**Background**

A car's controller needs to know how far the body stands above one wheel, to level headlamps or set dampers. We need a ride height sensor: a unit on the subframe whose lever follows the suspension arm and reports its angle as a voltage. The maker supplies small parts to car plants. Each mould may have one side action at most, and the line has no station for trimming a zero by hand.

**Goals**

- Follow ±25 mm of arm travel.
- Let the lever swing ±50° about mid travel without contact, yet never flip over while the arm hangs free.
- Give 2.5 V at mid travel and 45 mV per degree, within 2.5% of the range. The controller treats anything outside 0.25 to 4.75 V as a fault.
- Need under 0.1 N m to turn.
- Cost under 7 euros.

**Constraints**

- 100,000 a year.
- Under 220 g; nothing higher than 105 mm above the subframe's face.
- Supply 5 V ±10%, 12 mA at most.
- No lasting bend from 30 N between arm and lever, 40 N by hand at the lever's end, or 75 N as the plug goes home.
- -40 to +105 °C, road salt, grit, IP67.
- Subframe: two M8 bolts, 41 mm apart.
- Harness: three-way sealed plug for an oval bore 20.9 x 12.6 mm, taking 1.5 x 0.6 mm blades at 4 mm pitch.
- Arm: hollow, 2 mm skin, a step 6 mm high in its face. A keyhole in the step has a slot 13.4 x 14 mm that starts 56 mm from the arm's side and opens to 17.4 x 10 mm. The side has a bevel 10 x 24 mm and, 31.5 mm below the face, a window 17.4 x 10 mm. The plant attaches to the arm by hand, without tools.

# The design

**What the brief comes down to**

Three loads size the structure: 30 N through the linkage, 40 N by hand at the lever's end, and 75 N on the plug. Travel sets the lever, the signal sets the magnet and bearing, and water and grit set the joints of the housing.

**Decisions**

1. **Lever 50 mm, link 55.5 mm between centres.** The stops of decision 7 allow ±50° as drawn. A 35 mm lever would then reach 35 x sin 50° - 1.4 = 25 mm, with nothing to spare. At 50 mm the lever's end moves 38 mm. The end also moves 18 mm sideways, which tilts the link by 19° and costs 3 mm at one end of travel. That leaves 35 mm, if the arm's pick-up point moves straight along the link. The link pushes and pulls, so there is no return spring.

2. **Rubber eyes on greased studs.** Ball joints would move more freely, but each needs a ball, a socket and a boot, and the cost aim rules them out. An EPDM eye is one moulding, and both ends are moulded on the steel rod in one shot. The eye's 6.3 mm bore grips a 6.5 mm journal, whose three grooves hold silicone grease. Friction is estimated at 0.007 N m an eye greased and 0.05 N m dry, so the grease matters.

3. **A magnet turning over a Hall angle chip.** A resistive track is cheap, but its wiper would wear where the car spends most of its life, near mid travel. A 5 x 5 x 1.5 mm magnet sits on the shaft's inner end, 2.1 mm from a programmable chip on the same axis. Zero and slope are programmed through the socket, so the magnet needs no clocking and the line no trimming. Two pegs, with 0.1 mm of play a side, centre the board. The shaft is stainless steel 316, which is practically non-magnetic; it ends 0.2 mm from the magnet.

4. **One dry-running bush in a steel seat.** The link pulls 25.1 mm in front of the mounting face, and the bush carries this overhang alone. On the 6 mm that its seat backs, the edge pressure is 30/(6 x 6) + 6 x 771/(6 x 6²) = 22 MPa. A bush pressed straight into plastic would lose grip as the plastic creeps in the heat. It is therefore pressed into a reamed steel seat, moulded into the cover. A shim and securing ring hold the shaft one way, and a thrust washer under the lever's hub the other.

5. **A welded, potted housing.** A gasket would need a row of screws round a room only 19.6 mm wide. Instead the cover's 1.2 mm rim is laser welded onto a rib 0.5 mm wide. Polyurethane buries board, chip and terminal tails. A lip seal closes the shaft's opening, with its open side to the weather. It is of a low-temperature grade of hydrogenated nitrile (HNBR), at some extra cost, because plain nitrile is good for 100 °C, with 105 °C only as a short peak. The lever's skirt laps the bearing tower by 1.9 mm to keep grit off.

6. **A bracket of 2 mm S500MC.** Its roughly 7,600 mm² of sheet weighs 7,600 x 2 x 0.00785 = 119 g, over half the unit. A 3 mm sheet would add 60 g and break the mass limit. The foot's neck, before the first bolt, is about 35 mm wide (section modulus 23.5 mm³). The hand load gives 40 x 107/23.5 = 182 MPa there, and the plug push 75 x 57/23.5 = 182 MPa. The peaks at the foot's inside corner are more than twice that, too much for S355. A dart stiffens the main bend. An open slot, 18 mm wide for the 16 mm tower, lets the finished sensor slide in with its lever on.

7. **Two bent fingers as stops.** Fingers from the upright's front edge cost no extra piece. They reach 5 mm into the lever's plane and stop it 101.5° apart. With the upright and its upper finger 14 mm lower, the lever would stop after 86°, too little for ±50°. The extra height adds 14 x 38 x 2 x 0.00785 = 8 g and brings the upper eye to about 101 mm, close to the height limit but under it. It also lifts the middle of the swing by 7.7°, so the link is 50 x sin 7.7° = 7 mm longer than the lower finger would ask, and its rod 7 x 28 x 0.00785 = 2 g heavier. At the stops the output would reach 2.5 ± 50.7 x 0.045 V, or 0.22 and 4.78 V, outside the valid band, so the chip is programmed to hold it between 0.30 and 4.70 V.

8. **A spring clip for the arm.** The arm offers a keyhole and a window but no thread, and the plant uses no tools. One strap of hardened C45, 1 mm thick, hooks into both. A separate clamp and screw would cost more and need a driver.

**How the pieces are made**

- Bracket: progressive die, then black paint. One thickness, with inside bend radii of 2 mm.
- Clip: stamped and formed soft, then hardened; tight bends have a 1.5 mm inside radius.
- Housing: PBT-GF30, moulded round three terminals and two M5 inserts. One slide forms the socket; main walls are 2.2 mm and the bosses are cored.
- Cover: PBT-GF30 in a black that passes the laser, moulded round the bush seat.
- Lever: PA6-GF30, moulded round a steel sleeve. Pockets on both faces replace a solid bar.
- Rotor: PBT-GF30, with a square bore that keys it to the shaft.
- Shaft: headed and ground; a straight knurl for the lever is rolled on and is not drawn in the solid.
- Studs, sleeves and rod: cold-headed C10C, zinc coated. The studs' grease grooves are turned.
- Link ends: EPDM, moulded and cured on the primed rod.
- Terminals: stamped brass, tinned.
- Circuit board: FR4, 1 mm thick, with the chip and filter parts soldered on.
- Bought: bush, lip seal, shim, securing ring, thrust washer, magnet, chip, inserts, screws, hub washer and resin.

**Order of assembly**

1. Lay the board on its posts, solder the terminals, then pour and cure the resin with the room open.
2. Press bush and seal into the cover.
3. Put the thrust washer on the shaft and pass the shaft through, with a sleeve over its groove to guard the lip. Fit shim and ring.
4. Bond the rotor to the shaft's square and the magnet into the rotor.
5. Clamp the cover in the housing, weld the seam and test for leaks. The lever is still off, so nothing shades the beam.
6. Rivet the stud into the lever's sleeve. Draw the lever onto the knurl with the M3 hub screw, so that nothing pushes the magnet toward the chip.
7. Slide the sensor into the bracket and fit two M5 screws. Program the chip's zero, slope and output limits.
8. Rivet the other stud to the clip, grease both studs and push the eyes over their heads.

**Check against the brief**

- Arm travel ±25 mm: met, 35 mm at the worse end, for straight travel along the link.
- Free swing ±50°: met only as drawn, 101.5/2 = 50.7° each way. The 0.7° to spare is about 0.6 mm at the upper finger, and the M5 holes' play alone can take 0.25 mm of it. The tolerances must be added up before release, and the fingers set further apart if they use up the rest. The fingers also prevent a flip.
- Signal: 2.5 V and 45 mV per degree are programmed, on the bracket, as play in the M5 holes could turn the housing by 0.5/32.4 rad, or 0.9°. Between the stops the output runs from 0.30 to 4.70 V, inside the valid band. Holding it there costs 50 mV at ±50°, or 0.05/4.5 = 1.1% of the range. Linearity is to be tested.
- Turning torque: to be tested. The estimate is 0.03 N m greased, but about 0.12 N m with both eyes dry, over the limit of 0.1 N m. The grease must be shown to last, or the eyes' 0.2 mm grip eased.
- Cost: not costed. The rubber eyes, one-piece bracket, bent stops and one-piece clip serve it.
- Yearly volume: the pieces suit dies, headers and moulds at 100,000; line rate is to be tested.
- Moulds and zero: met; the housing's mould has one slide, the others none, and the zero is programmed.
- Mass: met as drawn, 208 g by calculation against 220 g. Bracket strip 0.2 mm too thick would use up the 12 g to spare, so its tolerance must be closer.
- Height: met, about 101 mm of the 105 mm allowed, at the upper eye with the lever on its upper stop.
- Supply: current met at 5 V, 10 mA for the chip against 12 mA; the range of 4.5 to 5.5 V is to be tested.
- 30 N through the linkage: to be tested. The shaft sees 32 MPa and the bush 22 MPa. Pulled toward its catch, the clip may let the stud move an estimated 0.5 mm.
- 40 N by hand and 75 N on the plug: to be tested. Nominal stress is little over a third of yield, but the peaks at the foot's inside corner are estimated at 440 and 434 MPa. In S355, with 355 MPa, a tiny spot could yield; S500MC has 500 MPa, of which the hand load leaves 12% unused. The dart must be tried in it.
- Temperature: the materials are chosen for lasting service at +105 °C; the resin is good for 130 °C and the HNBR seal for about 140 °C. Whether the PA6 hub still grips the knurl after creep in the heat isn't shown; that and the cold end are to be tested.
- IP67, salt and grit: to be tested.
- Subframe bolts: met, 9 mm holes 41 mm apart.
- Plug: met on bore (20.9 x 12.6 mm), blade size (1.5 x 0.6 mm) and pitch (4 mm); latch and coding key are to be tested with the plug.
- Arm: met on dimensions, with 0.2 mm a side in slot and window. Thumb force and grip are to be tested. The clip will not stay on a plain arm.

**Open points**

- The dart must be tried in S500MC before the bracket's release.
- The tests named in the check are still to be done.
- The unit must be costed against the 7 euros before release.
- The tolerances on the free swing must be added up, and a closer one set for the bracket strip's thickness, before release.

design.py (build123d, millimetres) builds the pieces and their assembly, and ends with product, the parts list, where each made piece names the folder of its shop programs. Its other words: bodies: what moves as one, the first standing still; joins: how the copies of a body hold; joints: a tree, each at 0 in the pose drawn; holds_by: the pair that keeps a setting, or hand, or load; stops: copies that meet at the end of a range; order: each copy with the way it comes from, and how far; show: about six seconds of the product at work; stands: false if it is held, hung or bolted down; mounted: what a wall, door or bench holds; set: formed after fitting; part_of: the larger machine; in_place: wound, tied or threaded where it sits; yearly: how many are made in a year; spec: the ratings, loads, sizes and flows of such a product. Part 1 of 2:

FILE: design.py
"""Ride height sensor: a Hall angle sensor on a chassis bracket, with lever, link and suspension clip."""
import math

from build123d import *


# Layout. The shaft lies along x; angles are measured from +y toward +z.
PIVOT_Y, PIVOT_Z = 0.5, 54.7
SENSOR_ANGLE, LEVER_ANGLE, LINK_ANGLE, CLIP_ANGLE = 12, 162.5, 222.2, 40.4
LEVER_L, LINK_L = 50, 55.5  # between centres
DRAFT = 0.6

# Housing, about the shaft: X away from the socket, Z from the mounting face
HOUSING_R, HOUSING_FRONT, HOUSING_H, WALL = 12, -21, 21.5, 2.2
SEAM_Z, SEAM_STEP = 5.5, 0.2
FLOOR_Z = HOUSING_H - WALL
BOSSES = [(13.2, 9.8), (-9.3, -13.5)]
BOSS_D, BOSS_BORE = 10.8, 7.8
SCREW_D, SCREW_L, INSERT_THREAD_L = 5, 10, 9.5  # M5 screws
INSERT_D, INSERT_L, INSERT_HEAD_D, INSERT_HEAD_T, INSERT_GROOVE = 7.1, 11, 8, 1, (6.2, 1.5)  # the head bears on the bracket
BOSS_FLOOR_Z = INSERT_L + 1.5
PANEL_W, PANEL_H, PANEL_Y, PANEL_Z, PANEL_DEPTH = 7, 8, 7, 2, 0.3  # sunk panels beside the socket's root
BACK_PANEL_W = 21.5
SOCKET_W, SOCKET_H, SOCKET_L, SOCKET_WALL, SOCKET_Z = 23.3, 15, 17, 1.2, 12.1
CORNER_HOLE_D, CORNER_INSET, CORNER_DEPTH = 1.6, 1.8, 4
KEY_L, KEY_WALL, KEY_Y, RIB_Y = 11, 0.9, -7.4, -5.6  # coding key and rib in the socket
NOSE_X, NOSE_L, NOSE_W, NOSE_H = -32, 3, 3.8, 1.3  # catch for the plug's latch
REBATE, RIM_T, RIM_PLAY = 1, 1.2, 0.2  # the cover's rim is laser welded onto a rib on the rebate's ledge
WELD_RIB_W, WELD_RIB_H, COLLAPSE = 0.5, 0.8, 0.3  # the rib is drawn as moulded, into the rim by as much as it melts down; the melt goes into the groove beside it
COVER_T, COVER_SUNK, COVER_PLAY, COVER_LEAD = 2.2, 0.1, 0.2, 0.3  # below its rim the cover centres in the room, with a lead-in
LEDGE_Z = COVER_SUNK + RIM_T - COLLAPSE + WELD_RIB_H
PEGS, PEG_D, PEG_HOLE = [(4.5, 4.3), (4.5, -4.3)], 1.5, 1.7  # centre the board's chip on the shaft
POSTS, POST_D = [*PEGS, (-10, 4.3), (-10, -4.3)], 2.6  # carry the board

# Bearing, shaft and magnet, along the same Z
TOWER_D, TOWER_END_D, TOWER_Z, BUSH_SEAT_Z = 16, 15, -6.9, 4.6
THRUST_BORE, THRUST_T = 6.2, 1  # the thrust washer also shields the seal
SEAL_D, SEAL_W, SEAL_SUNK = 12, 4, 0.2
SEAL_OVERSIZE, SEAL_LIP_GRIP = 0.25, 0.4  # on the diameter: jacket in its seat, and lip on the shaft
BUSH_D, BUSH_L, BUSH_FLANGE_D, BUSH_FLANGE_T, BUSH_OVERSIZE = 8, 8, 12, 1, 0.04  # ISO 3547 wrapped bush, for a seat of 8 H7
SEAT_D, SEAT_AF, SEAT_LEAD, SEAT_BOSS_D = 11, 12, BUSH_FLANGE_T, 15  # the bush's reamed steel seat, moulded into the cover; its chamfer clears the flange's bend
SEAT_Z = TOWER_Z + SEAL_SUNK + SEAL_W
SEAT_L = BUSH_SEAT_Z - SEAT_Z
SEAT = Pos(Z=SEAT_Z) * Rot(Z=30)  # as it lies in the cover
SHIM_D, SHIM_T, END_PLAY = 12, 0.5, 0.1  # the shim's thickness is picked to leave the shaft 0.1 to 0.4 of end play
SHAFT_D, SHAFT_PLAY, SHAFT_START, SHAFT_SHOULDER, SHAFT_END = 6, 0.03, -13.5, 8.4, 11.8
SQUARE, GROOVE_D, GROOVE_W, RING_T = 3.4, 5, 0.75, 0.7  # the square that keys the rotor, and the groove for an E-clip DIN 6799 5
SHAFT_CHAMFER, SHAFT_LEAD = 0.3, (0.4, 1)
HUB_SCREW_D, HUB_SCREW_L, HUB_TAP_L, HUB_DRILL_D, HUB_DRILL_L = 3, 8, 8.5, 2.5, 10  # an M3 screw draws the lever onto the shaft's knurl
HUB_HEAD_D, HUB_HEAD_H, HUB_KEY = 5.7, 1.65, 2  # its ISO 7380 head
HUB_WASHER_D, HUB_WASHER_BORE, HUB_WASHER_T = 9, 3.2, 0.8  # ISO 7093; it seats on the shaft's end and keeps the lever on
SHIM_Z = BUSH_SEAT_Z + BUSH_FLANGE_T
GROOVE_Z = SHIM_Z + SHIM_T + END_PLAY
# The magnet gives 45 mT at the chip, which reads the field's direction all the way round.
# The finished sensor is programmed through its socket to 2.5 V at mid travel and 45 mV a degree, held between 0.3 and 4.7 V, wherever the poles lie.
MAGNET_W, MAGNET_T, MAGNET_Z = 5, 1.5, 12
ROTOR_D, ROTOR_HUB_D, ROTOR_FLOOR = 9.6, 7.4, 1.2
GLUE = 0.1  # play of a glued seat

# Board, Hall chip and terminals. The board's parts face the magnet and lie under resin
BOARD_X0, BOARD_X1, BOARD_W, BOARD_T, BOARD_Z = -17, 7, 12.6, 1, 18.3
HALL_W, HALL_L, HALL_T, LEAD_SPAN, LEAD_PITCH, LEAD_W = 3.9, 4.9, 1.7, 6, 1.27, 0.4  # SOIC-8 package
SMD_PLACES = {"C1": (-1.7, 4, 0), "C2": (-7, 2.3, 0), "C3": (-5.4, -1.7, 0), "C4": (4.6, -0.14, -90), "R1": (-9, -3.3, 0)}  # x, y, turn
SMD_SIZE = (2.5, 1, 0.9)  # an 0603 part with its solder
RESIN_Z = BOARD_Z - BOARD_T - HALL_T - 0.9
PIN_PITCH, PIN_W, PIN_T = 4, 1.5, 0.6  # blades for sealed 1.5 mm contacts (MCP 1.5K)
PIN_TIP_X, PIN_Z, PIN_BEND_R = -29, SOCKET_Z + 2.5, 0.6  # the row stands clear of the coding rib
CRANK_X, CRANK_Z = -19.7, FLOOR_Z + WALL / 2  # the terminals run inside the front wall and the floor
TAIL_X, TAIL_W, TAIL_HOLE, TAIL_PROUD = -14.5, 1, 1.4, 1.2
PIN_YS = [-PIN_PITCH, 0, PIN_PITCH]
BOARD = Pos(Z=BOARD_Z) * Rot(X=180)  # as it lies in the housing

# Lever: Z = 0 is the face toward the housing
LEVER_Z, LEVER_T, HUB_R, END_R, END_H = -8, 7, 9.5, 6.8, 10.8
END_BORE, END_BORE_DEPTH = 9.2, 6.7
RIM, RIB, POCKET_DEPTH, POCKET_START = 2.2, 1.6, 2.5, 13
CROSS_RIBS, RING_D, RING_BORE, RING_DEPTH = (22.7, 35.4), 7.6, 4.8, 1
SETTING_HOLE, SETTING_HOLE_D = (16.5, 4), 2.8
HUB_BOSS_D, HUB_BORE = 10.5, 5.9  # the crests of the shaft's straight knurl rise to 6.2 and cut into this bore
SKIRT_BORE, SKIRT_H = 16, 3  # laps over the bearing tower against grit
SLEEVE_D, SLEEVE_AF, SLEEVE_COLLAR_T, SLEEVE_PROUD = 8, 9, 1.5, 0.2  # moulded in; the stud is riveted onto its two ends
SLEEVE_L = END_H - END_BORE_DEPTH + 2 * SLEEVE_PROUD
STUD_Z = LEVER_Z - END_H - SLEEVE_PROUD
SLEEVE = Pos(LEVER_L, 0, STUD_Z - LEVER_Z) * Rot(Z=30)  # as it lies in the lever

# Link and studs
EYE_D, EYE_W, EYE_GAP = 16.5, 12, 0.1
LIP_D, LIP_H = 11, 2.2  # spacing lip on the eye's far side
NECK_L, BAND_D, BAND_L, WEB_T, NUB_D, NUB_H = 19.6, 9.2, 4, 4.6, 2.2, 2.6
NECK = [(3, 7.5, 5.6, 4.6), (8, 6.6, 5.8, 3.7), (13, 5.3, 5.1, 3.9), (17, 4.4, 4.4, 4.4)]  # sections: x, webs across and along the eye, hollows
ROD_D, COLLAR_AF, COLLAR_T = 6, 9, 2
ROD_IN, ROD_LEAD, ROD_GROOVES, ROD_GROOVE_D, ROD_GROOVE_W = 9, 0.6, (2.8, 6), 5, 1.6  # the necks are moulded into these grooves
ROD_L = LINK_L - 2 * (NECK_L - ROD_IN)
HEAD_D, HEAD_FLAT_D, HEAD_H, HEAD_RIM = 9.4, 6, 2.4, 0.8
JOURNAL_D, JOURNAL_L, EYE_GRIP = 6.5, EYE_W + LIP_H + 2 * EYE_GAP, 0.2  # the eyes turn on the journals' lands
GREASE_D, GREASE_W, GREASE_PITCH = 5.7, 2.4, 3.6  # grooves that keep silicone grease; the end lands shut it in
GREASE_ZS = [JOURNAL_L / 2 + i * GREASE_PITCH for i in (-1, 0, 1)]
SHANK_D, RIVET_HOLE, RIVET_HEAD_D, RIVET_HEAD_H = 4, 4.2, 6.4, 1.4
EYE_Z = STUD_Z - EYE_GAP
ROD = Pos(LINK_L / 2, 0, -EYE_W / 2) * Rot(Y=90)  # as it lies in a link end
CLIP_Z = EYE_Z + EYE_GAP - JOURNAL_L

# Bracket. Corners are (x, y, radius); the upright's are (y, z, radius).
SHEET, BEND_R, UPRIGHT_W, UPRIGHT_H = 2, 2, 38, 101
EDGE = UPRIGHT_W / 2
EAR_X0, EAR_X1, EAR_Y, EAR_ANGLE, EAR_L, EAR_R, EAR_HOLE = 7.5, 25, -23.5, 60, 17, 5, (9.5, 6.6)
FOOT = [(BEND_R, -EDGE, 0), (EAR_X0, -EDGE, 1.5), (EAR_X0, EAR_Y, 0), (EAR_X1, EAR_Y, 0), (EAR_X1, -20.5, 1.5),
        (31.5, -20.5, 4), (48, 14.5, 40), (24, 84, 15), (-15, 90.5, 7), (11, EDGE, 5), (BEND_R, EDGE, 0)]
BOLT_ROW, BOLT_PITCH = Pos(5, 58.5) * Rot(Z=20), 41
FOOT_HOLES = [(BOLT_ROW * Pos(x, y), d) for x, y, d in ((0, -BOLT_PITCH / 2, 9), (4.5, 0, 6.6), (0, BOLT_PITCH / 2, 9))]  # clearance for M8 and M6
FINGER_W, FINGER_L, FINGER_R, FINGER_ZS = 6, 9, 2, (7, UPRIGHT_H - 6)
FINGER_Y = -EDGE - 1
SLOT_R, SLOT_ANGLE, TOP_R = 9, 159, 8
SCREW_HOLE = 5.5
DART_L, DART_W, DART_R = 10.5, 7, 0.8

# Clip: X along the strap from the stud. Legs are (straight, turn after it, inside radius); a positive turn goes toward +Z.
# The saddle bears on the hollow suspension arm's face. The catch goes down through a keyhole in a raised step of that face and is drawn back into its slot:
# the leg bears on the slot's end, and the tabs lie under the skin on both sides. The hook snaps into a window in the arm's side
ARM_SKIN, ARM_STEP, ARM_BEVEL = 2, 6, (10, 24)  # the step's top above the face; the bevel between face and side clears the strap
ARM_SLOT_W, ARM_SLOT_L, ARM_WINDOW = 13.4, 14, (17.4, 10)  # the slot, and the size of both the keyhole's far end and the hook's window; they key the clip along the arm
ARM_CATCH_AT, ARM_HOOK_AT = 56, 31.5  # the slot's end from the side, and the window from the face, which spread the clip by 2.7
STRAP_W, STRAP_T, STRAP_R, HOOK_W = 13, 1, 1.5, 17
HOOK_LEGS = [(13.6, -74, STRAP_R), (10.8, 74, 3), (10, -62, 3), (5.4, -28, 34), (7.5, -70, STRAP_R), (1.8, 95, STRAP_R), (8, -25, STRAP_R), (2.5, 0, 0)]
CATCH_LEGS = [(10, -70, STRAP_R), (12.6, 70, STRAP_R), (12.2, 170, STRAP_R), (1.5, 0, 0)]
LOBE_D, LOBE_Y = 9, 6.2  # the saddle's two lobes
TONGUE_W, SHOULDER_L = 7.5, 11.2  # catch plate
TAB_AT, TAB_W, TAB_Y, TAB_L, TAB_RELIEF = 5.5, 6.5, 5.8, 1.6, 1.3
PRY_SLOT = (2, 8)  # for a screwdriver, in the hook's lead-in
BEND_WIDTHS = {("hook", 5): HOOK_W, ("catch", 2): TONGUE_W}

UP = (Align.CENTER, Align.CENTER, Align.MIN)
DOWN = (Align.CENTER, Align.CENTER, Align.MAX)


def rounded(corners):
    """A face through corners (x, y, radius)."""
    with BuildSketch() as sketch:
        Polygon(*[c[:2] for c in corners], align=None)
        for x, y, radius in corners:
            if radius:
                fillet(sketch.vertices().sort_by_distance((x, y, 0))[0], radius)
    face = sketch.face()
    return face if face.normal_at().Z > 0 else -face


def folded(root, width, thickness, angle, radius):
    """A bend of sheet that starts at the plane root (x along the sheet, z across it, origin mid-sheet), and the plane at its end."""
    way = math.copysign(1, angle)
    axis = Axis(root.origin + root.z_dir * way * (radius + thickness / 2), -root.y_dir * way)
    section = Plane(root.origin, root.y_dir, root.x_dir) * Face.make_rect(width, thickness)
    end = Vertex(root.origin).rotate(axis, abs(angle))
    x_dir = root.x_dir.rotate(Axis((0, 0, 0), axis.direction), abs(angle))
    return Solid.revolve(section, abs(angle), axis), Plane(Vector(end), x_dir, x_dir.cross(root.y_dir))


def tab(length, width, radius=0):
    """A tab that runs from the origin along x, with round far corners."""
    return rounded([(0, -width / 2, 0), (length, -width / 2, radius), (length, width / 2, radius), (0, width / 2, 0)])


def taper(length, root, end):
    """A tab that runs from the origin along x, from one width to another."""
    return rounded([(0, -root / 2, 0), (length, -end / 2, 0), (length, end / 2, 0), (0, root / 2, 0)])


def on_upright(x, y):
    """A point of the housing, as (y, z) on the bracket."""
    point = Vector(x, y).rotate(Axis.Z, SENSOR_ANGLE)
    return PIVOT_Y + point.X, PIVOT_Z + point.Y


def upright_corners():
    """The upright's outline from its root, up the front edge, round the slot for the bearing tower and down the rear edge."""
    along, across = Vector(1, 0).rotate(Axis.Z, SLOT_ANGLE), Vector(1, 0).rotate(Axis.Z, SLOT_ANGLE + 90)
    low, high = (Vector(PIVOT_Y, PIVOT_Z) + (across * side - along) * SLOT_R for side in (1, -1))
    low_lip, high_lip = (p + along * (-EDGE - p.X) / along.X for p in (low, high))
    root, (z0, z1) = SHEET + BEND_R, FINGER_ZS
    return [(-EDGE, root, 0), (-EDGE, z0, 0.9), (FINGER_Y, z0, 0), (FINGER_Y, z0 + FINGER_W, 0), (-EDGE, z0 + FINGER_W, 0.9),
            (low_lip.X, low_lip.Y, 2), (low.X, low.Y, SLOT_R - 0.1), (high.X, high.Y, SLOT_R - 0.1), (high_lip.X, high_lip.Y, 2),
            (-EDGE, z1, 0.9), (FINGER_Y, z1, 0), (FINGER_Y, UPRIGHT_H, 0), (EDGE, UPRIGHT_H, TOP_R), (EDGE, root, 0)]


def dart(inset):
    """The stiffening dart across the bracket's main bend: its top face, or with inset = SHEET its underside."""
    ridge = Plane((DART_L / 2, 0, SHEET + DART_L / 2), (0, 1, 0), (-1, 0, 1))
    depth = DART_L / math.sqrt(2)
    slope = math.atan2(DART_W / 2, depth)
    apex = (DART_R + SHEET - inset) / math.sin(slope) - DART_R - SHEET
    foot = (apex + 2 * depth) * math.tan(slope)
    section = rounded([(-foot, 2 * depth, 0), (0, -apex, DART_R + SHEET - inset), (foot, 2 * depth, 0)])
    return extrude(ridge * section, 2 * DART_L, both=True, mode=Mode.PRIVATE)


def make_bracket():
    with BuildPart() as bracket:
        with BuildSketch():
            add(rounded(FOOT))
            for place, d in FOOT_HOLES:
                with Locations(place):
                    Circle(d / 2, mode=Mode.SUBTRACT)
        extrude(amount=SHEET)
        add(folded(Plane((BEND_R, 0, SHEET / 2), (-1, 0, 0), (0, 0, 1)), UPRIGHT_W, SHEET, 90, BEND_R)[0])
        with BuildSketch(Plane.YZ):
            add(rounded(upright_corners()))
            with Locations(*[on_upright(*boss) for boss in BOSSES]):
                Circle(SCREW_HOLE / 2, mode=Mode.SUBTRACT)
        extrude(amount=-SHEET)
        # the two fingers stop the lever before it can flip over
        for z in FINGER_ZS:
            bend, end = folded(Plane((-SHEET / 2, FINGER_Y, z + FINGER_W / 2), (0, -1, 0), (-1, 0, 0)), FINGER_W, SHEET, 90, BEND_R)
            add(bend)
            extrude(end * tab(FINGER_L, FINGER_W, FINGER_R), SHEET / 2, both=True)
        bend, end = folded(Plane(((EAR_X0 + EAR_X1) / 2, EAR_Y, SHEET / 2), (0, -1, 0), (0, 0, 1)), EAR_X1 - EAR_X0, SHEET, EAR_ANGLE, BEND_R)
        add(bend)
        with BuildSketch(end):
            add(tab(EAR_L, EAR_X1 - EAR_X0, EAR_R))
            with Locations((EAR_HOLE[0], 0)):
                Circle(EAR_HOLE[1] / 2, mode=Mode.SUBTRACT)
        extrude(amount=SHEET / 2, both=True)
        with BuildSketch(Plane.XZ):
            add(rounded([(-SHEET, 0, BEND_R + SHEET), (2 * DART_L, 0, 0), (-SHEET, 2 * DART_L, 0)]))
        add(dart(0) & extrude(amount=EDGE, both=True, mode=Mode.PRIVATE))
        add(dart(SHEET), mode=Mode.SUBTRACT)
    return bracket.part


def clip_faces():
    """The strap's flat stretches that are not plain: {(legs' name, index): face}, each from its own root along x."""
    half, plate = STRAP_W / 2, CATCH_LEGS[2][0]
    saddle, flank, lead, tip = (HOOK_LEGS[i][0] for i in (2, 5, 6, 7))
    with BuildSketch() as lobed:
        add(tab(saddle, STRAP_W))
        with Locations((saddle / 2, LOBE_Y), (saddle / 2, -LOBE_Y)):
            Circle(LOBE_D / 2)
    with BuildSketch() as lead_in:
        add(taper(lead, HOOK_W, STRAP_W))
        with Locations((lead / 2, 0)):
            SlotOverall(PRY_SLOT[1], PRY_SLOT[0], rotation=90, mode=Mode.SUBTRACT)
    a, b = TAB_AT - TAB_W / 2, TAB_AT + TAB_W / 2
    side = [(0, half, 0), (a - TAB_RELIEF, half, 0), (a - TAB_RELIEF, TAB_Y - 0.5, 0.5), (a, TAB_Y - 0.5, 0.5), (a, TAB_Y, 0), (b, TAB_Y, 0),
            (b, TAB_Y - 0.5, 0.5), (b + TAB_RELIEF, TAB_Y - 0.5, 0.5), (b + TAB_RELIEF, half, 0), (SHOULDER_L, half, 0.5), (SHOULDER_L, TONGUE_W / 2, 0.5), (plate, TONGUE_W / 2, 0)]
    catch = rounded([(x, -y, r) for x, y, r in side] + side[::-1])
    return {("hook", 2): lobed.face(), ("hook", 5): taper(flank, STRAP_W, HOOK_W), ("hook", 6): lead_in.face(), ("hook", 7): tab(tip, STRAP_W, 0.5),
            ("catch", 2): catch, ("catch", 3): tab(CATCH_LEGS[3][0], TONGUE_W, 0.5)}


def make_clip():
    faces = clip_faces()
    with BuildPart() as clip:
        for name, legs, way in (("hook", HOOK_LEGS, -1), ("catch", CATCH_LEGS, 1)):
            root = Plane((0, 0, -STRAP_T / 2), (way, 0, 0), (0, 0, 1))
            for i, (length, angle, radius) in enumerate(legs):
                extrude(root * faces.get((name, i), tab(length, STRAP_W)), STRAP_T / 2, both=True)
                for side in (1, -1) if (name, i) == ("catch", 2) else ():
                    bend, end = folded(Plane(root.from_local_coords((TAB_AT, side * TAB_Y)), root.y_dir * side, root.z_dir), TAB_W, STRAP_T, 90, STRAP_R)
                    add(bend)
                    extrude(end * tab(TAB_L, TAB_W, 0.5), STRAP_T / 2, both=True)
                if angle:
                    bend, root = folded(Plane(root.from_local_coords((length, 0)), root.x_dir, root.z_dir), BEND_WIDTHS.get((name, i), STRAP_W), STRAP_T, angle, radius)
                    add(bend)
        Cylinder(RIVET_HOLE / 2, 4 * STRAP_T, mode=Mode.SUBTRACT)
    return clip.part


def on_bosses(vertices, boss_r, wall_r):
    """The corners where the bosses meet the walls."""
    return [v for v in vertices if abs(max(abs(v.Y), v.X) - wall_r) < 0.01 and any(abs(math.dist((v.X, v.Y), b) - boss_r) < 0.01 for b in BOSSES)]


def housing_outline(inset):
    with BuildSketch() as outline:
        r = HOUSING_R - inset
        add(rounded([(HOUSING_FRONT - 1, -r, 0), (r, -r, r - 0.5), (r, r, 0), (HOUSING_FRONT - 1, r, 0)]))
        with Locations(*BOSSES):
            Circle(BOSS_D / 2 - inset)
        fillet(on_bosses(outline.vertices(), BOSS_D / 2 - inset, r), 1)
    return outline.face()


def room_outline(grow):
    """The electronics room seen along the shaft, grown all round."""
    r, front, boss = HOUSING_R - WALL + grow, HOUSING_FRONT + WALL - grow, BOSS_D / 2 + REBATE - grow
    with BuildSketch() as outline:
        add(rounded([(front, -r, 1 + grow), (r, -r, r), (r, r, 0), (front, r, 1 + grow)]))
        with Locations(*BOSSES):
            Circle(boss, mode=Mode.SUBTRACT)
        fillet(on_bosses(outline.vertices(), boss, r), 1 + grow)
    return outline.face()

def room():
    """The electronics room, with the board's posts and pegs standing on its floor."""
    with BuildPart() as hollow:
        extrude(room_outline(0), FLOOR_Z)
        draft(hollow.faces().filter_by(Plane.XY, reverse=True), Plane.XY, DRAFT)
        with Locations(*[(x, y, BOARD_Z) for x, y in POSTS]):
            Cylinder(POST_D / 2, FLOOR_Z - BOARD_Z, align=UP, mode=Mode.SUBTRACT)
        with Locations(*[(x, y, BOARD_Z) for x, y in PEGS]):
            Cylinder(PEG_D / 2, BOARD_T + 0.5, align=DOWN, mode=Mode.SUBTRACT)
    return hollow.part

def housing_body():
    """The housing without the rooms of its terminals and inserts."""
    socket_root = Plane((HOUSING_FRONT, 0, SOCKET_Z), (0, -1, 0), (-1, 0, 0))
    mouth = socket_root.offset(SOCKET_L)
    bore_w, bore_h = SOCKET_W - 2 * SOCKET_WALL, SOCKET_H - 2 * SOCKET_WALL
    with BuildPart() as housing:
        extrude(Pos(Z=SEAM_Z) * housing_outline(0), HOUSING_H - SEAM_Z, taper=DRAFT)
        extrude(Pos(Z=SEAM_Z) * -housing_outline(SEAM_STEP), SEAM_Z, taper=DRAFT)
        split(bisect_by=Plane.YZ.offset(HOUSING_FRONT))
        with Locations(*[(HOUSING_FRONT, side * PANEL_Y, PANEL_Z) for side in (1, -1)]):
            Box(2 * PANEL_DEPTH, PANEL_W, PANEL_H, align=UP, mode=Mode.SUBTRACT)
        with Locations((HOUSING_FRONT, 0, HOUSING_H)):
            Box(2 * PANEL_DEPTH, BACK_PANEL_W, WALL, align=DOWN, mode=Mode.SUBTRACT)

        # socket: round toward the lever, square toward the back
        with BuildSketch(socket_root.offset(-PANEL_DEPTH)):
            SlotOverall(SOCKET_W - SEAM_STEP, SOCKET_H - SEAM_STEP)
            Rectangle(SOCKET_W + SEAM_STEP, SOCKET_H / 2, align=(Align.CENTER, Align.MIN))
        extrude(amount=SOCKET_L + PANEL_DEPTH, taper=DRAFT)
        with BuildSketch(Plane.XY.offset(SOCKET_Z)):
            side = SOCKET_W / 2
            Polygon((NOSE_X, side - 0.8), (NOSE_X, side + NOSE_H), (NOSE_X - 1, side + NOSE_H), (NOSE_X - 1 - NOSE_L, side - 0.8), align=None)
        extrude(amount=NOSE_W / 2, both=True)
        with BuildPart(mode=Mode.SUBTRACT):
            with BuildSketch(Plane(mouth.origin, mouth.x_dir, -mouth.z_dir)):
                SlotOverall(bore_w, bore_h)
            extrude(amount=SOCKET_L, taper=DRAFT)
            with BuildSketch(socket_root):
                with Locations((-RIB_Y, -0.5)):
                    Rectangle(KEY_WALL + 0.2, bore_h, align=(Align.CENTER, Align.MAX))
                with Locations((-KEY_Y, 0)):
                    Rectangle(bore_h, bore_h, align=(Align.MIN, Align.MAX))
            extrude(amount=KEY_L, taper=DRAFT, mode=Mode.SUBTRACT)
        chamfer(housing.faces().sort_by(Axis.X)[0].inner_wires()[0].edges(), 0.3)  # leads the plug's seal in
        with BuildSketch(socket_root.offset(KEY_L)):
            SlotOverall(bore_w - 0.4, bore_h - 0.4)
            with Locations((KEY_WALL - KEY_Y, -KEY_WALL)):
                Rectangle(bore_h, bore_h, align=(Align.MIN, Align.MAX), mode=Mode.INTERSECT)
        extrude(amount=-2, mode=Mode.SUBTRACT)
        with BuildSketch(mouth):
            with Locations(*[(side * (SOCKET_W / 2 - CORNER_INSET), SOCKET_H / 2 - CORNER_INSET) for side in (1, -1)]):
                Circle(CORNER_HOLE_D / 2)
        extrude(amount=-CORNER_DEPTH, mode=Mode.SUBTRACT)

        # cover seat, weld rib and electronics room
        extrude(room_outline(REBATE), LEDGE_Z, mode=Mode.SUBTRACT)
        extrude(Pos(Z=LEDGE_Z) * room_outline(WELD_RIB_W), -WELD_RIB_H)
        add(room(), mode=Mode.SUBTRACT)

        # the bosses are cored from the back
        with BuildSketch(Plane(origin=(0, 0, HOUSING_H))):
            with Locations(*BOSSES):
                Circle(BOSS_BORE / 2)
        extrude(amount=BOSS_FLOOR_Z - HOUSING_H, taper=DRAFT, mode=Mode.SUBTRACT)
        fillet(housing.edges().filter_by_position(Axis.Z, BOSS_FLOOR_Z, BOSS_FLOOR_Z).filter_by(GeomType.CIRCLE), 0.8)
    return housing.part


def make_housing():
    with BuildPart() as housing:
        add(housing_body())
        with Locations(*[(0, y) for y in PIN_YS]):
            add(make_terminal(), mode=Mode.SUBTRACT)
        with Locations(*BOSSES):
            add(make_insert(), mode=Mode.SUBTRACT)
            Cylinder(SCREW_D / 2, INSERT_THREAD_L, align=UP, mode=Mode.SUBTRACT)
    return housing.part


def cover_body():
    """The cover without the room of its bush seat."""
    top, seal_floor, boss_end = COVER_SUNK + COVER_T, SEAT_Z + SLEEVE_PROUD, BUSH_SEAT_Z - SLEEVE_PROUD
    with BuildPart() as cover:
        extrude(Pos(Z=COVER_SUNK) * room_outline(REBATE - RIM_PLAY), RIM_T)
        extrude(Pos(Z=COVER_SUNK) * room_outline(-COVER_PLAY), COVER_T)
        chamfer(cover.faces().sort_by(Axis.Z)[-1].edges(), COVER_LEAD)
        with BuildSketch(Plane.XZ):
            Polygon((0, TOWER_Z), (TOWER_END_D / 2, TOWER_Z), (TOWER_D / 2, COVER_SUNK), (SEAT_BOSS_D / 2 + 0.2, top), (SEAT_BOSS_D / 2, boss_end), (0, boss_end), align=None)
        revolve(axis=Axis.Z)
        fillet([e for e in cover.edges().filter_by(GeomType.CIRCLE) if e.is_closed and round(e.center().Z - COVER_SUNK, 3) in (0, COVER_T)], 0.5)
        # seats of the seal and the bush, each with a lead-in
        with BuildSketch(Plane.XZ):
            Polygon((0, TOWER_Z), (SEAL_D / 2 + 0.25, TOWER_Z), (SEAL_D / 2, TOWER_Z + 0.8), (SEAL_D / 2, seal_floor), (BUSH_D / 2, seal_floor),
                    (BUSH_D / 2, BUSH_SEAT_Z - SEAT_LEAD), (BUSH_D / 2 + SEAT_LEAD, BUSH_SEAT_Z), (0, BUSH_SEAT_Z), align=None)
        revolve(axis=Axis.Z, mode=Mode.SUBTRACT)
    return cover.part


def make_cover():
    with BuildPart() as cover:
        add(cover_body())
        add(SEAT * make_bush_seat(), mode=Mode.SUBTRACT)
    return cover.part


def terminal_legs():
    """Blade, run in the front wall, run in the floor and solder tail, each as (face, turn after it)."""
    reach = PIN_BEND_R + PIN_T / 2
    blade = [(0, 0.35, 0), (1.2, PIN_W / 2, 0), (CRANK_X - reach - PIN_TIP_X, PIN_W / 2, 0)]
    return [(rounded([(x, -y, r) for x, y, r in blade] + blade[::-1]), 90),
            (tab(CRANK_Z - PIN_Z - 2 * reach, PIN_W), -90),
            (taper(TAIL_X - CRANK_X - 2 * reach, PIN_W, TAIL_W), -90),
            (tab(CRANK_Z - reach - (BOARD_Z - BOARD_T - TAIL_PROUD), TAIL_W), 0)]


def make_terminal():
    root = Plane.XY.shift_origin((PIN_TIP_X, 0, 0)).offset(PIN_Z)
    with BuildPart() as terminal:
        for face, angle in terminal_legs():
            extrude(root * face, PIN_T / 2, both=True)
            if angle:
                end = face.edges().sort_by(Axis.X)[-1]
                bend, root = folded(root.shift_origin(root.from_local_coords(end.center())), end.length, PIN_T, angle, PIN_BEND_R)
                add(bend)
    return terminal.part


def make_board():
    with BuildPart() as board:
        with BuildSketch():
            with Locations(((BOARD_X0 + BOARD_X1) / 2, 0)):
                RectangleRounded(BOARD_X1 - BOARD_X0, BOARD_W, 1)
            for places, d in ((PEGS, PEG_HOLE), ([(TAIL_X, y) for y in PIN_YS], TAIL_HOLE)):
                with Locations(*places):
                    Circle(d / 2, mode=Mode.SUBTRACT)
        extrude(amount=BOARD_T)
    return board.part


def make_hall_chip():
    with BuildPart() as chip:
        Box(HALL_W, HALL_L, HALL_T, align=UP)
        with GridLocations(0, LEAD_PITCH, 1, 4):
            Box(LEAD_SPAN, LEAD_W, LEAD_W, align=UP)
    return chip.part


def make_potting():
    """The resin that buries board, chip and terminal tails on the room's floor."""
    with BuildPart() as resin:
        add(room())
        split(bisect_by=Plane.XY.offset(RESIN_Z))
        add([BOARD * make_board(), BOARD * Pos(Z=BOARD_T) * make_hall_chip()], mode=Mode.SUBTRACT)
        with Locations(*[BOARD * Pos(x, y, BOARD_T) * Rot(Z=turn) for x, y, turn in SMD_PLACES.values()]):
            Box(*SMD_SIZE, align=UP, mode=Mode.SUBTRACT)
        with Locations(*[(0, y) for y in PIN_YS]):
            add(make_terminal(), mode=Mode.SUBTRACT)
        with Locations(*[BOARD * Pos(TAIL_X, y) for y in PIN_YS]):  # solder has filled these holes before the pour
            Cylinder(TAIL_HOLE / 2, BOARD_T, align=UP, mode=Mode.SUBTRACT)
    return resin.part


def make_shaft():
    with BuildPart() as shaft:
        with Locations((0, 0, SHAFT_START)):
            Cylinder((SHAFT_D - SHAFT_PLAY) / 2, SHAFT_SHOULDER - SHAFT_START, align=UP)
        chamfer(shaft.edges().sort_by(Axis.Z)[0], SHAFT_CHAMFER)
        # lead-in for the seal's lip
        chamfer(shaft.edges().sort_by(Axis.Z)[-1], *SHAFT_LEAD, reference=shaft.faces().sort_by(Axis.Z)[-1])
        Box(SQUARE, SQUARE, SHAFT_END, align=UP)
        with BuildSketch(Plane.XY.offset(GROOVE_Z)):
            Circle(SHAFT_D)
            Circle(GROOVE_D / 2, mode=Mode.SUBTRACT)
        extrude(amount=GROOVE_W, mode=Mode.SUBTRACT)
        with Locations((0, 0, SHAFT_START)):
            Cylinder(HUB_SCREW_D / 2, HUB_TAP_L, align=UP, mode=Mode.SUBTRACT)
            Cylinder(HUB_DRILL_D / 2, HUB_DRILL_L, align=UP, mode=Mode.SUBTRACT)
    return shaft.part


def make_rotor():
    """Slides onto the shaft's square and keys the magnet in a square pocket; one drop of epoxy holds both."""
    top = MAGNET_Z + MAGNET_T
    with BuildPart() as rotor:
        with Locations((0, 0, top)):
            Cylinder(ROTOR_D / 2, MAGNET_T + ROTOR_FLOOR, align=DOWN)
            Cylinder(ROTOR_HUB_D / 2, top - SHAFT_SHOULDER, align=DOWN)
            Box(MAGNET_W + 2 * GLUE, MAGNET_W + 2 * GLUE, MAGNET_T, align=DOWN, mode=Mode.SUBTRACT)
        Box(SQUARE + GLUE, SQUARE + GLUE, top, align=UP, mode=Mode.SUBTRACT)
    return rotor.part


def lever_outline(inset):
    """Two circles and their tangents."""
    lean = math.asin((HUB_R - END_R) / LEVER_L)
    with BuildSketch() as outline:
        hub, end = ((x + (r - inset) * math.sin(lean), (r - inset) * math.cos(lean)) for x, r in ((0, HUB_R), (LEVER_L, END_R)))
        with BuildLine():
            ThreePointArc(hub, (inset - HUB_R, 0), (hub[0], -hub[1]))
            ThreePointArc(end, (LEVER_L + END_R - inset, 0), (end[0], -end[1]))
            mirror(Line(hub, end), Plane.XZ)
        make_face()
    face = outline.face()
    return face if face.normal_at().Z > 0 else -face


def lever_body():
    """The lever without the room of its sleeve."""
    with BuildSketch() as pockets:
        add(lever_outline(RIM))
        Circle(POCKET_START, mode=Mode.SUBTRACT)
        Rectangle(3 * LEVER_L, RIB, mode=Mode.SUBTRACT)
        with Locations(*[(x, 0) for x in CROSS_RIBS]):
            Rectangle(RIB, 2 * HUB_R, mode=Mode.SUBTRACT)
        with Locations((LEVER_L, 0)):
            Circle(END_R - 0.3, mode=Mode.SUBTRACT)
        with Locations((CROSS_RIBS[1], 0)):
            Circle(RING_D / 2, mode=Mode.SUBTRACT)
        fillet(pockets.vertices(), 0.5)
    with BuildPart() as lever:
        extrude(-lever_outline(0), LEVER_T, taper=DRAFT)
        with Locations((LEVER_L, 0, -LEVER_T)):
            Cone(END_R - 0.2, END_R - 0.12, END_H - LEVER_T, align=DOWN)
        hollows = extrude([-face for face in pockets.faces()], POCKET_DEPTH, taper=1, mode=Mode.SUBTRACT)
        mirror(hollows, Plane.XY.offset(-LEVER_T / 2), mode=Mode.SUBTRACT)
        with Locations((CROSS_RIBS[1], 0)):
            Cylinder(RING_BORE / 2, RING_DEPTH, align=DOWN, mode=Mode.SUBTRACT)
        with Locations((CROSS_RIBS[1], 0, -LEVER_T)):
            Cone(RING_BORE / 2, RING_BORE / 2 - 0.1, LEVER_T - RING_DEPTH - RIM, align=UP, mode=Mode.SUBTRACT)
        Cone(HUB_R, HUB_R - 0.1, SKIRT_H, align=UP)
        Cone(SKIRT_BORE / 2 - 0.1, SKIRT_BORE / 2, SKIRT_H, align=UP, mode=Mode.SUBTRACT)
        with BuildSketch(Plane.XY.offset(-LEVER_T)):  # the hub is cored from the far side
            add(lever_outline(RIM))
            Circle(POCKET_START - RIM, mode=Mode.INTERSECT)
            Circle(HUB_BOSS_D / 2, mode=Mode.SUBTRACT)
        extrude(amount=LEVER_T - POCKET_DEPTH, taper=DRAFT, mode=Mode.SUBTRACT)
        with Locations((0, 0, SHAFT_START - LEVER_Z)):  # the hub's boss ends flush with the shaft
            Cylinder(HUB_BOSS_D / 2 + 0.5, LEVER_T, align=DOWN, mode=Mode.SUBTRACT)
        Hole(HUB_BORE / 2)
        with Locations(SETTING_HOLE):
            Cylinder(SETTING_HOLE_D / 2, LEVER_T, align=DOWN, mode=Mode.SUBTRACT)
        with Locations((LEVER_L, 0)):
            Cone(END_BORE / 2 - 0.1, END_BORE / 2, END_BORE_DEPTH, align=DOWN, mode=Mode.SUBTRACT)
    return lever.part


def make_lever():
    with BuildPart() as lever:
        add(lever_body())
        add(SLEEVE * make_lever_sleeve(), mode=Mode.SUBTRACT)
        with Locations(SLEEVE):
            Cylinder(RIVET_HOLE / 2, SLEEVE_L, align=UP, mode=Mode.SUBTRACT)
    return lever.part


def groove(outside, root, width, middle):
    """The four corners of a groove in a rising half section."""
    return [(outside / 2, middle - width / 2), (root / 2, middle - width / 2), (root / 2, middle + width / 2), (outside / 2, middle + width / 2)]


def collared_sleeve(outside, bore, length, across_flats):
    """A sleeve to be moulded in: its hexagon collar keys it against turning and pulling out."""
    with BuildPart() as sleeve:
        Cylinder(outside / 2, length, align=UP)
        with BuildSketch(Plane.XY.offset(length / 2)):
            RegularPolygon(across_flats / 2, 6, major_radius=False)
        extrude(amount=SLEEVE_COLLAR_T / 2, both=True)
        Hole(bore / 2)
    return sleeve.part


def make_lever_sleeve():
    return collared_sleeve(SLEEVE_D, RIVET_HOLE, SLEEVE_L, SLEEVE_AF)


def make_bush_seat():
    with BuildPart() as seat:
        add(collared_sleeve(SEAT_D, BUSH_D, SEAT_L, SEAT_AF))
        chamfer(seat.faces().sort_by(Axis.Z)[-1].inner_wires()[0].edges(), SEAT_LEAD)
    return seat.part


def stud_profile(tail, grooves=GREASE_ZS):
    """Half section of a stud whose shoulder lies at z = 0; tail runs from the axis to the shoulder."""
    top = JOURNAL_L + HEAD_H
    journal = [(JOURNAL_D / 2, 0), *[corner for z in grooves for corner in groove(JOURNAL_D, GREASE_D, GREASE_W, z)], (JOURNAL_D / 2, JOURNAL_L)]
    return [*tail, *journal, (HEAD_D / 2, JOURNAL_L), (HEAD_D / 2, JOURNAL_L + HEAD_RIM), (HEAD_FLAT_D / 2, top), (0, top)]


def riveted_tail(grip):
    r, end = RIVET_HEAD_D / 2, -grip - RIVET_HEAD_H
    return [(0, end), (r - 0.6, end), (r, -grip - 0.4), (r, -grip), (SHANK_D / 2, -grip), (SHANK_D / 2, 0)]


def turned(profile):
    with BuildPart() as piece:
        with BuildSketch(Plane.XZ):
            Polygon(*profile, align=None)
        revolve(axis=Axis.Z)
    return piece.part


def make_lever_stud():
    return turned(stud_profile(riveted_tail(SLEEVE_L)))


def make_clip_stud():
    return turned(stud_profile(riveted_tail(STRAP_T)))


def rod_grooves():
    """Middles of the four grooves that anchor the necks."""
    return [side * (ROD_L / 2 - at) for side in (-1, 1) for at in ROD_GROOVES]


def make_link_rod():
    with BuildPart() as rod:
        Cylinder(ROD_D / 2, ROD_L)
        chamfer(rod.edges().filter_by(GeomType.CIRCLE), ROD_LEAD)
        with BuildSketch():
            RegularPolygon(COLLAR_AF / 2, 6, major_radius=False)
        extrude(amount=COLLAR_T / 2, both=True)
        with BuildSketch(*[Plane.XY.offset(z) for z in rod_grooves()]):
            Circle(ROD_D)
            Circle(ROD_GROOVE_D / 2, mode=Mode.SUBTRACT)
        extrude(amount=ROD_GROOVE_W / 2, both=True, mode=Mode.SUBTRACT)
    return rod.part


def neck_section(wide, high, valley):
    """A cross of four rounded webs that reach out to wide and high, with hollows between them."""
    points = []
    for angle in range(0, 360, 9):
        cos, sin = math.cos(math.radians(angle)), math.sin(math.radians(angle))
        r = valley + sum((reach - valley) * math.exp(-(2 * reach * off / WEB_T) ** 4) for reach, off in ((wide, sin), (high, cos)))
        points.append((r * cos, r * sin))
    return Face(Wire(Edge.make_spline(points, periodic=True, parameters=list(range(len(points) + 1)))))


def link_end_body():
    """A link end without the rod's room. The eye lies about Z, its face at z = 0; the neck points along X."""
    along = Plane((0, 0, -EYE_W / 2), (0, 1, 0), (1, 0, 0))
    with BuildPart() as end:
        Cylinder(EYE_D / 2, EYE_W, align=DOWN)
        fillet(end.edges().filter_by(GeomType.CIRCLE), 0.3)
        with Locations((0, 0, -EYE_W)):
            Cone(LIP_D / 2 - 0.7, LIP_D / 2, LIP_H, align=DOWN)
        loft([along.offset(x) * neck_section(*sizes) for x, *sizes in NECK])
        with BuildPart() as band:
            with Locations(along.offset(NECK_L)):
                Cylinder(BAND_D / 2, BAND_L, align=DOWN)
            fillet(band.edges().filter_by(GeomType.CIRCLE), 0.8)
        with Locations((NECK_L - BAND_L, 0, -EYE_W / 2)):
            Cylinder(NUB_D / 2, BAND_D / 2 + NUB_H, align=DOWN)
        Cylinder((JOURNAL_D - EYE_GRIP) / 2, JOURNAL_L, align=DOWN, mode=Mode.SUBTRACT)
    return end.part


def make_link_end():
    with BuildPart() as end:
        add(link_end_body())
        add(ROD * make_link_rod(), mode=Mode.SUBTRACT)
    return end.part


def ring(outside, bore, height):
    return turned([(bore / 2, 0), (outside / 2, 0), (outside / 2, height), (bore / 2, height)])


def make_insert():
    r, head, thread = INSERT_D / 2, INSERT_HEAD_D / 2, SCREW_D / 2
    return turned([(thread, 0), (head, 0), (head, INSERT_HEAD_T), (r, INSERT_HEAD_T), *groove(INSERT_D, *INSERT_GROOVE, INSERT_L / 2),
                   (r, INSERT_L), (0, INSERT_L), (0, INSERT_THREAD_L), (thread, INSERT_THREAD_L)])


def make_bush():
    r, out, end = SHAFT_D / 2, (BUSH_D + BUSH_OVERSIZE) / 2, BUSH_FLANGE_T - BUSH_L
    return turned([(r, end), (out - 0.2, end), (out, end + 0.6), (out, 0), (BUSH_FLANGE_D / 2, 0), (BUSH_FLANGE_D / 2, BUSH_FLANGE_T), (r, BUSH_FLANGE_T)])

def make_shaft_seal():
    """At its free sizes. The open side, at z = 0, faces the weather, so that water presses the lip onto the shaft."""
    r, lip, out, back = SHAFT_D / 2, (SHAFT_D - SEAL_LIP_GRIP) / 2, (SEAL_D + SEAL_OVERSIZE) / 2, SEAL_W - 1.1
    return turned([(r + 0.6, SEAL_W), (out - 0.3, SEAL_W), (out, SEAL_W - 0.6), (out, 0), (out - 0.8, 0), (out - 0.8, back), (r + 1.2, back),
                   (r + 1.2, 0.3), (r + 0.6, 0.3), (lip, 1), (lip, 1.3), (r + 0.6, back)])


def make_e_clip():
    with BuildPart() as clip:
        with BuildSketch():
            Circle(5.5)
            Circle(GROOVE_D / 2, mode=Mode.SUBTRACT)
            Polygon((0, -1.6), (6, -3.4), (6, 3.4), (0, 1.6), align=None, mode=Mode.SUBTRACT)
        extrude(amount=RING_T)
    return clip.part

def make_screw():
    with BuildPart() as screw:
        Cylinder(4.75, 3.7, align=UP)
        fillet(screw.edges().sort_by(Axis.Z)[-1], 2)
        Cylinder(SCREW_D / 2, SCREW_L, align=DOWN)
        with Locations((0, 0, 3.7)):
            for turn in (0, 90):
                Box(4.8, 1, 2.2, rotation=(0, 0, turn), align=DOWN, mode=Mode.SUBTRACT)
    return screw.part


def make_hub_screw():
    with BuildPart() as screw:
        Cylinder(HUB_HEAD_D / 2, HUB_HEAD_H, align=UP)
        fillet(screw.edges().sort_by(Axis.Z)[-1], 1.5)
        Cylinder(HUB_SCREW_D / 2, HUB_SCREW_L, align=DOWN)
        with BuildSketch(Plane.XY.offset(HUB_HEAD_H)):
            RegularPolygon(HUB_KEY / 2, 6, major_radius=False)
        extrude(amount=-1.1, mode=Mode.SUBTRACT)
    return screw.part


AXIS = Pos(0, PIVOT_Y, PIVOT_Z) * Plane.YZ.location
SENSOR = AXIS * Rot(Z=SENSOR_ANGLE)
LEVER = AXIS * Rot(Z=LEVER_ANGLE)
UPPER = LEVER * Pos(LEVER_L, 0) * Rot(Z=LINK_ANGLE - LEVER_ANGLE)
LOWER = UPPER * Pos(LINK_L, 0) * Rot(Z=180)
CLIP = LOWER * Rot(Z=CLIP_ANGLE - LINK_ANGLE + 180) * Pos(Z=CLIP_Z)
FLIP = Rot(X=180)

if __name__ == "__main__":
    terminal, insert, link_end, screw = make_terminal(), make_insert(), make_link_end(), make_screw()
    assembly = Compound(children=[
        Location() * make_bracket(),  # Bracket-1
        SENSOR * make_housing(),  # Housing-1
        *[SENSOR * Pos(0, y) * terminal for y in PIN_YS],  # Terminal
        *[SENSOR * Pos(*boss) * insert for boss in BOSSES],  # Insert
        *[SENSOR * Pos(*boss, -SHEET) * FLIP * screw for boss in BOSSES],  # Screw
        SENSOR * BOARD * make_board(),  # Circuit board-1
        SENSOR * BOARD * Pos(Z=BOARD_T) * make_hall_chip(),  # Hall chip-1
        SENSOR * make_potting(),  # Potting-1
        SENSOR * make_cover(),  # Cover-1
        SENSOR * SEAT * make_bush_seat(),  # Bush seat-1
        SENSOR * Pos(Z=BUSH_SEAT_Z) * make_bush(),  # Bush-1
        SENSOR * Pos(Z=TOWER_Z + SEAL_SUNK) * make_shaft_seal(),  # Shaft seal-1
        SENSOR * Pos(Z=SHIM_Z) * ring(SHIM_D, SHAFT_D, SHIM_T),  # Washer-1
        LEVER * Pos(Z=GROOVE_Z) * make_e_clip(),  # Securing ring-1
        LEVER * make_shaft(),  # Shaft-1
        LEVER * make_rotor(),  # Rotor-1
        LEVER * Pos(Z=MAGNET_Z) * Box(MAGNET_W, MAGNET_W, MAGNET_T, align=UP),  # Magnet-1
        LEVER * Pos(Z=LEVER_Z) * make_lever(),  # Lever-1
        LEVER * Pos(Z=LEVER_Z) * ring(TOWER_END_D, THRUST_BORE, THRUST_T),  # Thrust washer-1
        LEVER * Pos(Z=SHAFT_START) * FLIP * ring(HUB_WASHER_D, HUB_WASHER_BORE, HUB_WASHER_T),  # Hub washer-1
        LEVER * Pos(Z=SHAFT_START - HUB_WASHER_T) * FLIP * make_hub_screw(),  # Hub screw-1
        LEVER * Pos(Z=LEVER_Z) * SLEEVE * make_lever_sleeve(),  # Lever sleeve-1
        UPPER * Pos(Z=STUD_Z) * FLIP * make_lever_stud(),  # Lever stud-1
        *[place * Pos(Z=EYE_Z) * link_end for place in (UPPER, LOWER)],  # Link end
        UPPER * Pos(Z=EYE_Z) * ROD * make_link_rod(),  # Link rod-1
        CLIP * make_clip_stud(),  # Clip stud-1
        CLIP * make_clip(),  # Clip-1
    ])


def lever_stop(z, way):
    """How far the lever turns from its drawn place until its edge meets a finger's corner at height z."""
    dy, dz = FINGER_Y - BEND_R - SHEET - PIVOT_Y, z - PIVOT_Z
    edge = math.asin(HUB_R / math.hypot(dy, dz)) - math.asin((HUB_R - END_R) / LEVER_L)
    return round(math.degrees(math.atan2(dz, dy) + way * edge) % 360 - LEVER_ANGLE, 1)


def copies(name, count):
    return [f"{name}-{i + 1}" for i in range(count)]


LEVER_UP, LEVER_DOWN = lever_stop(FINGER_ZS[1], 1), lever_stop(FINGER_ZS[0] + FINGER_W, -1)
LEVER_MID = (LEVER_UP + LEVER_DOWN) / 2
LINK_FITTED = LEVER_ANGLE + LEVER_MID + 90 - LINK_ANGLE  # on the car the link stands square to the lever at mid travel
BACK, FRONT = [1, 0, 0], [-1, 0, 0]
LINK_WAY, SLOT_WAY, PLUG_WAY = (Vector(0, 1, 0).rotate(Axis.X, angle) for angle in (LINK_ANGLE, SLOT_ANGLE, SENSOR_ANGLE))

product = {
    "name": "Ride height sensor",
    "yearly": 100000,
    "part_of": "car suspension",
    "stands": False,
    "mounted": ["Bracket-1"],  # the clip is held too, by the moving suspension arm
    "pieces": {
        "Bracket": {"folder": "bracket", "material": "structural steel S500MC", "finish": "black paint"},  # S500MC strip, electrocoated
        "Housing": {"folder": "housing", "material": "PBT-GF30", "finish": "black plastic"},
        "Cover": {"folder": "cover", "material": "PBT-GF30", "finish": "black plastic"},
        "Bush seat": {"folder": "bush_seat", "material": "cold-heading steel C10C", "finish": "zinc steel"},
        "Terminal": {"folder": "terminal", "material": "brass C260", "finish": "tin"},
        "Circuit board": {"folder": "board", "material": "FR4", "finish": "green plastic"},
        "Shaft": {"folder": "shaft", "material": "stainless steel 316", "finish": "stainless steel"},
        "Rotor": {"folder": "rotor", "material": "PBT-GF30", "finish": "black plastic"},
        "Lever": {"folder": "lever", "material": "PA6-GF30", "finish": "black plastic"},
        "Lever sleeve": {"folder": "lever_sleeve", "material": "cold-heading steel C10C", "finish": "zinc steel"},
        "Lever stud": {"folder": "lever_stud", "material": "cold-heading steel C10C", "finish": "#70644c zinc", "set": True},
        "Link end": {"folder": "link_end", "material": "rubber EPDM", "finish": "#655c4c rubber"},
        "Link rod": {"folder": "link_rod", "material": "cold-heading steel C10C", "finish": "#74777a zinc"},
        "Clip stud": {"folder": "clip_stud", "material": "cold-heading steel C10C", "finish": "#70644c zinc", "set": True},
        "Clip": {"folder": "clip", "material": "steel C45", "finish": "#54412f zinc"},
        "Insert": {"bought": "headed mould-in insert M5, closed end, knurled 7.1 x 11, head 8 x 1", "material": "brass", "finish": "brass", "grams": 2.1,
                   "threads": [{"male": False, "d": SCREW_D, "pitch": 0.8, "from": [0, 0, 0], "to": [0, 0, INSERT_THREAD_L]}]},
        "Screw": {"bought": f"ISO7045 M{SCREW_D}x{SCREW_L}", "finish": "zinc flake"},  # with a thread-locking patch
        "Hub screw": {"bought": f"ISO7380 M{HUB_SCREW_D}x{HUB_SCREW_L}", "material": "stainless steel 304", "finish": "stainless steel"},  # with liquid thread locker
        "Hub washer": {"bought": "large washer ISO7093 M3, 9 x 0.8, stainless steel", "material": "stainless steel 304", "finish": "stainless steel", "grams": 0.35},
        "Securing ring": {"bought": f"DIN6799 {GROOVE_D}"},
        "Washer": {"bought": "shim ring 6 x 12 x 0.5, steel, DIN 988", "material": "steel strip, cold rolled", "finish": "steel", "grams": 0.33},
        "Thrust washer": {"bought": "plain thrust washer 6.2 x 15 x 1, bearing polymer", "material": "filled pa6 with solid lubricant", "finish": "dark grey plastic", "grams": 0.2},
        "Bush": {"bought": "flanged composite bush 6 x 8 x 8, flange 12", "material": "mild steel strip with sintered bronze and PTFE lining", "finish": "tin-plated steel", "grams": 1.79},
        "Shaft seal": {"bought": "rotary shaft seal 6 x 12 x 4, low-temperature HNBR, greased", "material": "rubber HNBR", "finish": "black rubber", "grams": 0.6},
        "Magnet": {"bought": "block magnet 5 x 5 x 1.5, magnetised along a 5 mm side, neodymium N35SH, 150 C", "material": "neodymium magnet", "finish": "nickel", "grams": 0.28},
        "Hall chip": {"bought": "programmable Hall angle sensor MLX90365, SOIC-8, analogue output, 5 V 10 mA", "material": "epoxy", "finish": "black plastic", "grams": 0.08},
        "Potting": {"bought": "two-part polyurethane potting resin, soft, 130 C", "material": "polyurethane resin", "finish": "black rubber", "grams": 2.4},
    },
    "bodies": {
        "frame": ["Bracket-1"],
        "lever": ["Lever-1", "Shaft-1", "Securing ring-1", "Rotor-1", "Magnet-1", "Thrust washer-1", "Hub washer-1", "Hub screw-1", "Lever sleeve-1", "Lever stud-1"],
        "link": ["Link rod-1", *copies("Link end", 2)],
        "clip": ["Clip-1", "Clip stud-1"],
    },
    "joins": [
        *[[terminal, "Housing-1", "overmould"] for terminal in copies("Terminal", 3)],
        *[[terminal, "Circuit board-1", "solder"] for terminal in copies("Terminal", 3)],
        *[[insert, "Housing-1", "overmould"] for insert in copies("Insert", 2)],
        ["Hall chip-1", "Circuit board-1", "solder"],
        ["Potting-1", "Housing-1", "glue"],
        ["Potting-1", "Circuit board-1", "glue"],
        ["Bush seat-1", "Cover-1", "overmould"],
        ["Bush-1", "Bush seat-1", "press"],
        ["Shaft seal-1", "Cover-1", "press"],
        ["Cover-1", "Housing-1", "weld"],  # by laser through the clamped rim, which is of a black grade that lets the beam pass
        ["Shaft-1", "Lever-1", "press"],  # on the knurl
        ["Rotor-1", "Shaft-1", "glue"],  # on the square
        ["Magnet-1", "Rotor-1", "glue"],
        ["Lever sleeve-1", "Lever-1", "overmould"],
        ["Lever stud-1", "Lever sleeve-1", "stake"],
        *[["Link rod-1", end, "overmould"] for end in copies("Link end", 2)],  # keyed by the grooves, on a bonding primer
        ["Clip stud-1", "Clip-1", "stake"],
    ],
    # on the car the suspension arm holds and drives the lever; off it, the link's weight takes it to the lower finger
    "joints": [
        {"name": "lever", "type": "hinge", "on": "frame", "moves": "lever", "at": AXIS.position, "axis": BACK, "range": [LEVER_UP, LEVER_DOWN], "holds_by": "posed"},
        {"name": "link", "type": "hinge", "on": "lever", "moves": "link", "at": (UPPER * Pos(Z=EYE_Z - EYE_W / 2)).position, "axis": BACK, "holds_by": ["Link end-1", "Lever stud-1"]},
        {"name": "clip", "type": "hinge", "on": "link", "moves": "clip", "at": (LOWER * Pos(Z=EYE_Z - EYE_W / 2)).position, "axis": BACK, "holds_by": ["Link end-2", "Clip stud-1"]},
    ],
    "stops": [{"joint": "lever", "at": angle, "between": ["Lever-1", "Bracket-1"]} for angle in (LEVER_UP, LEVER_DOWN)],  # 101 degrees apart, so that the lever swings 50 each way without contact
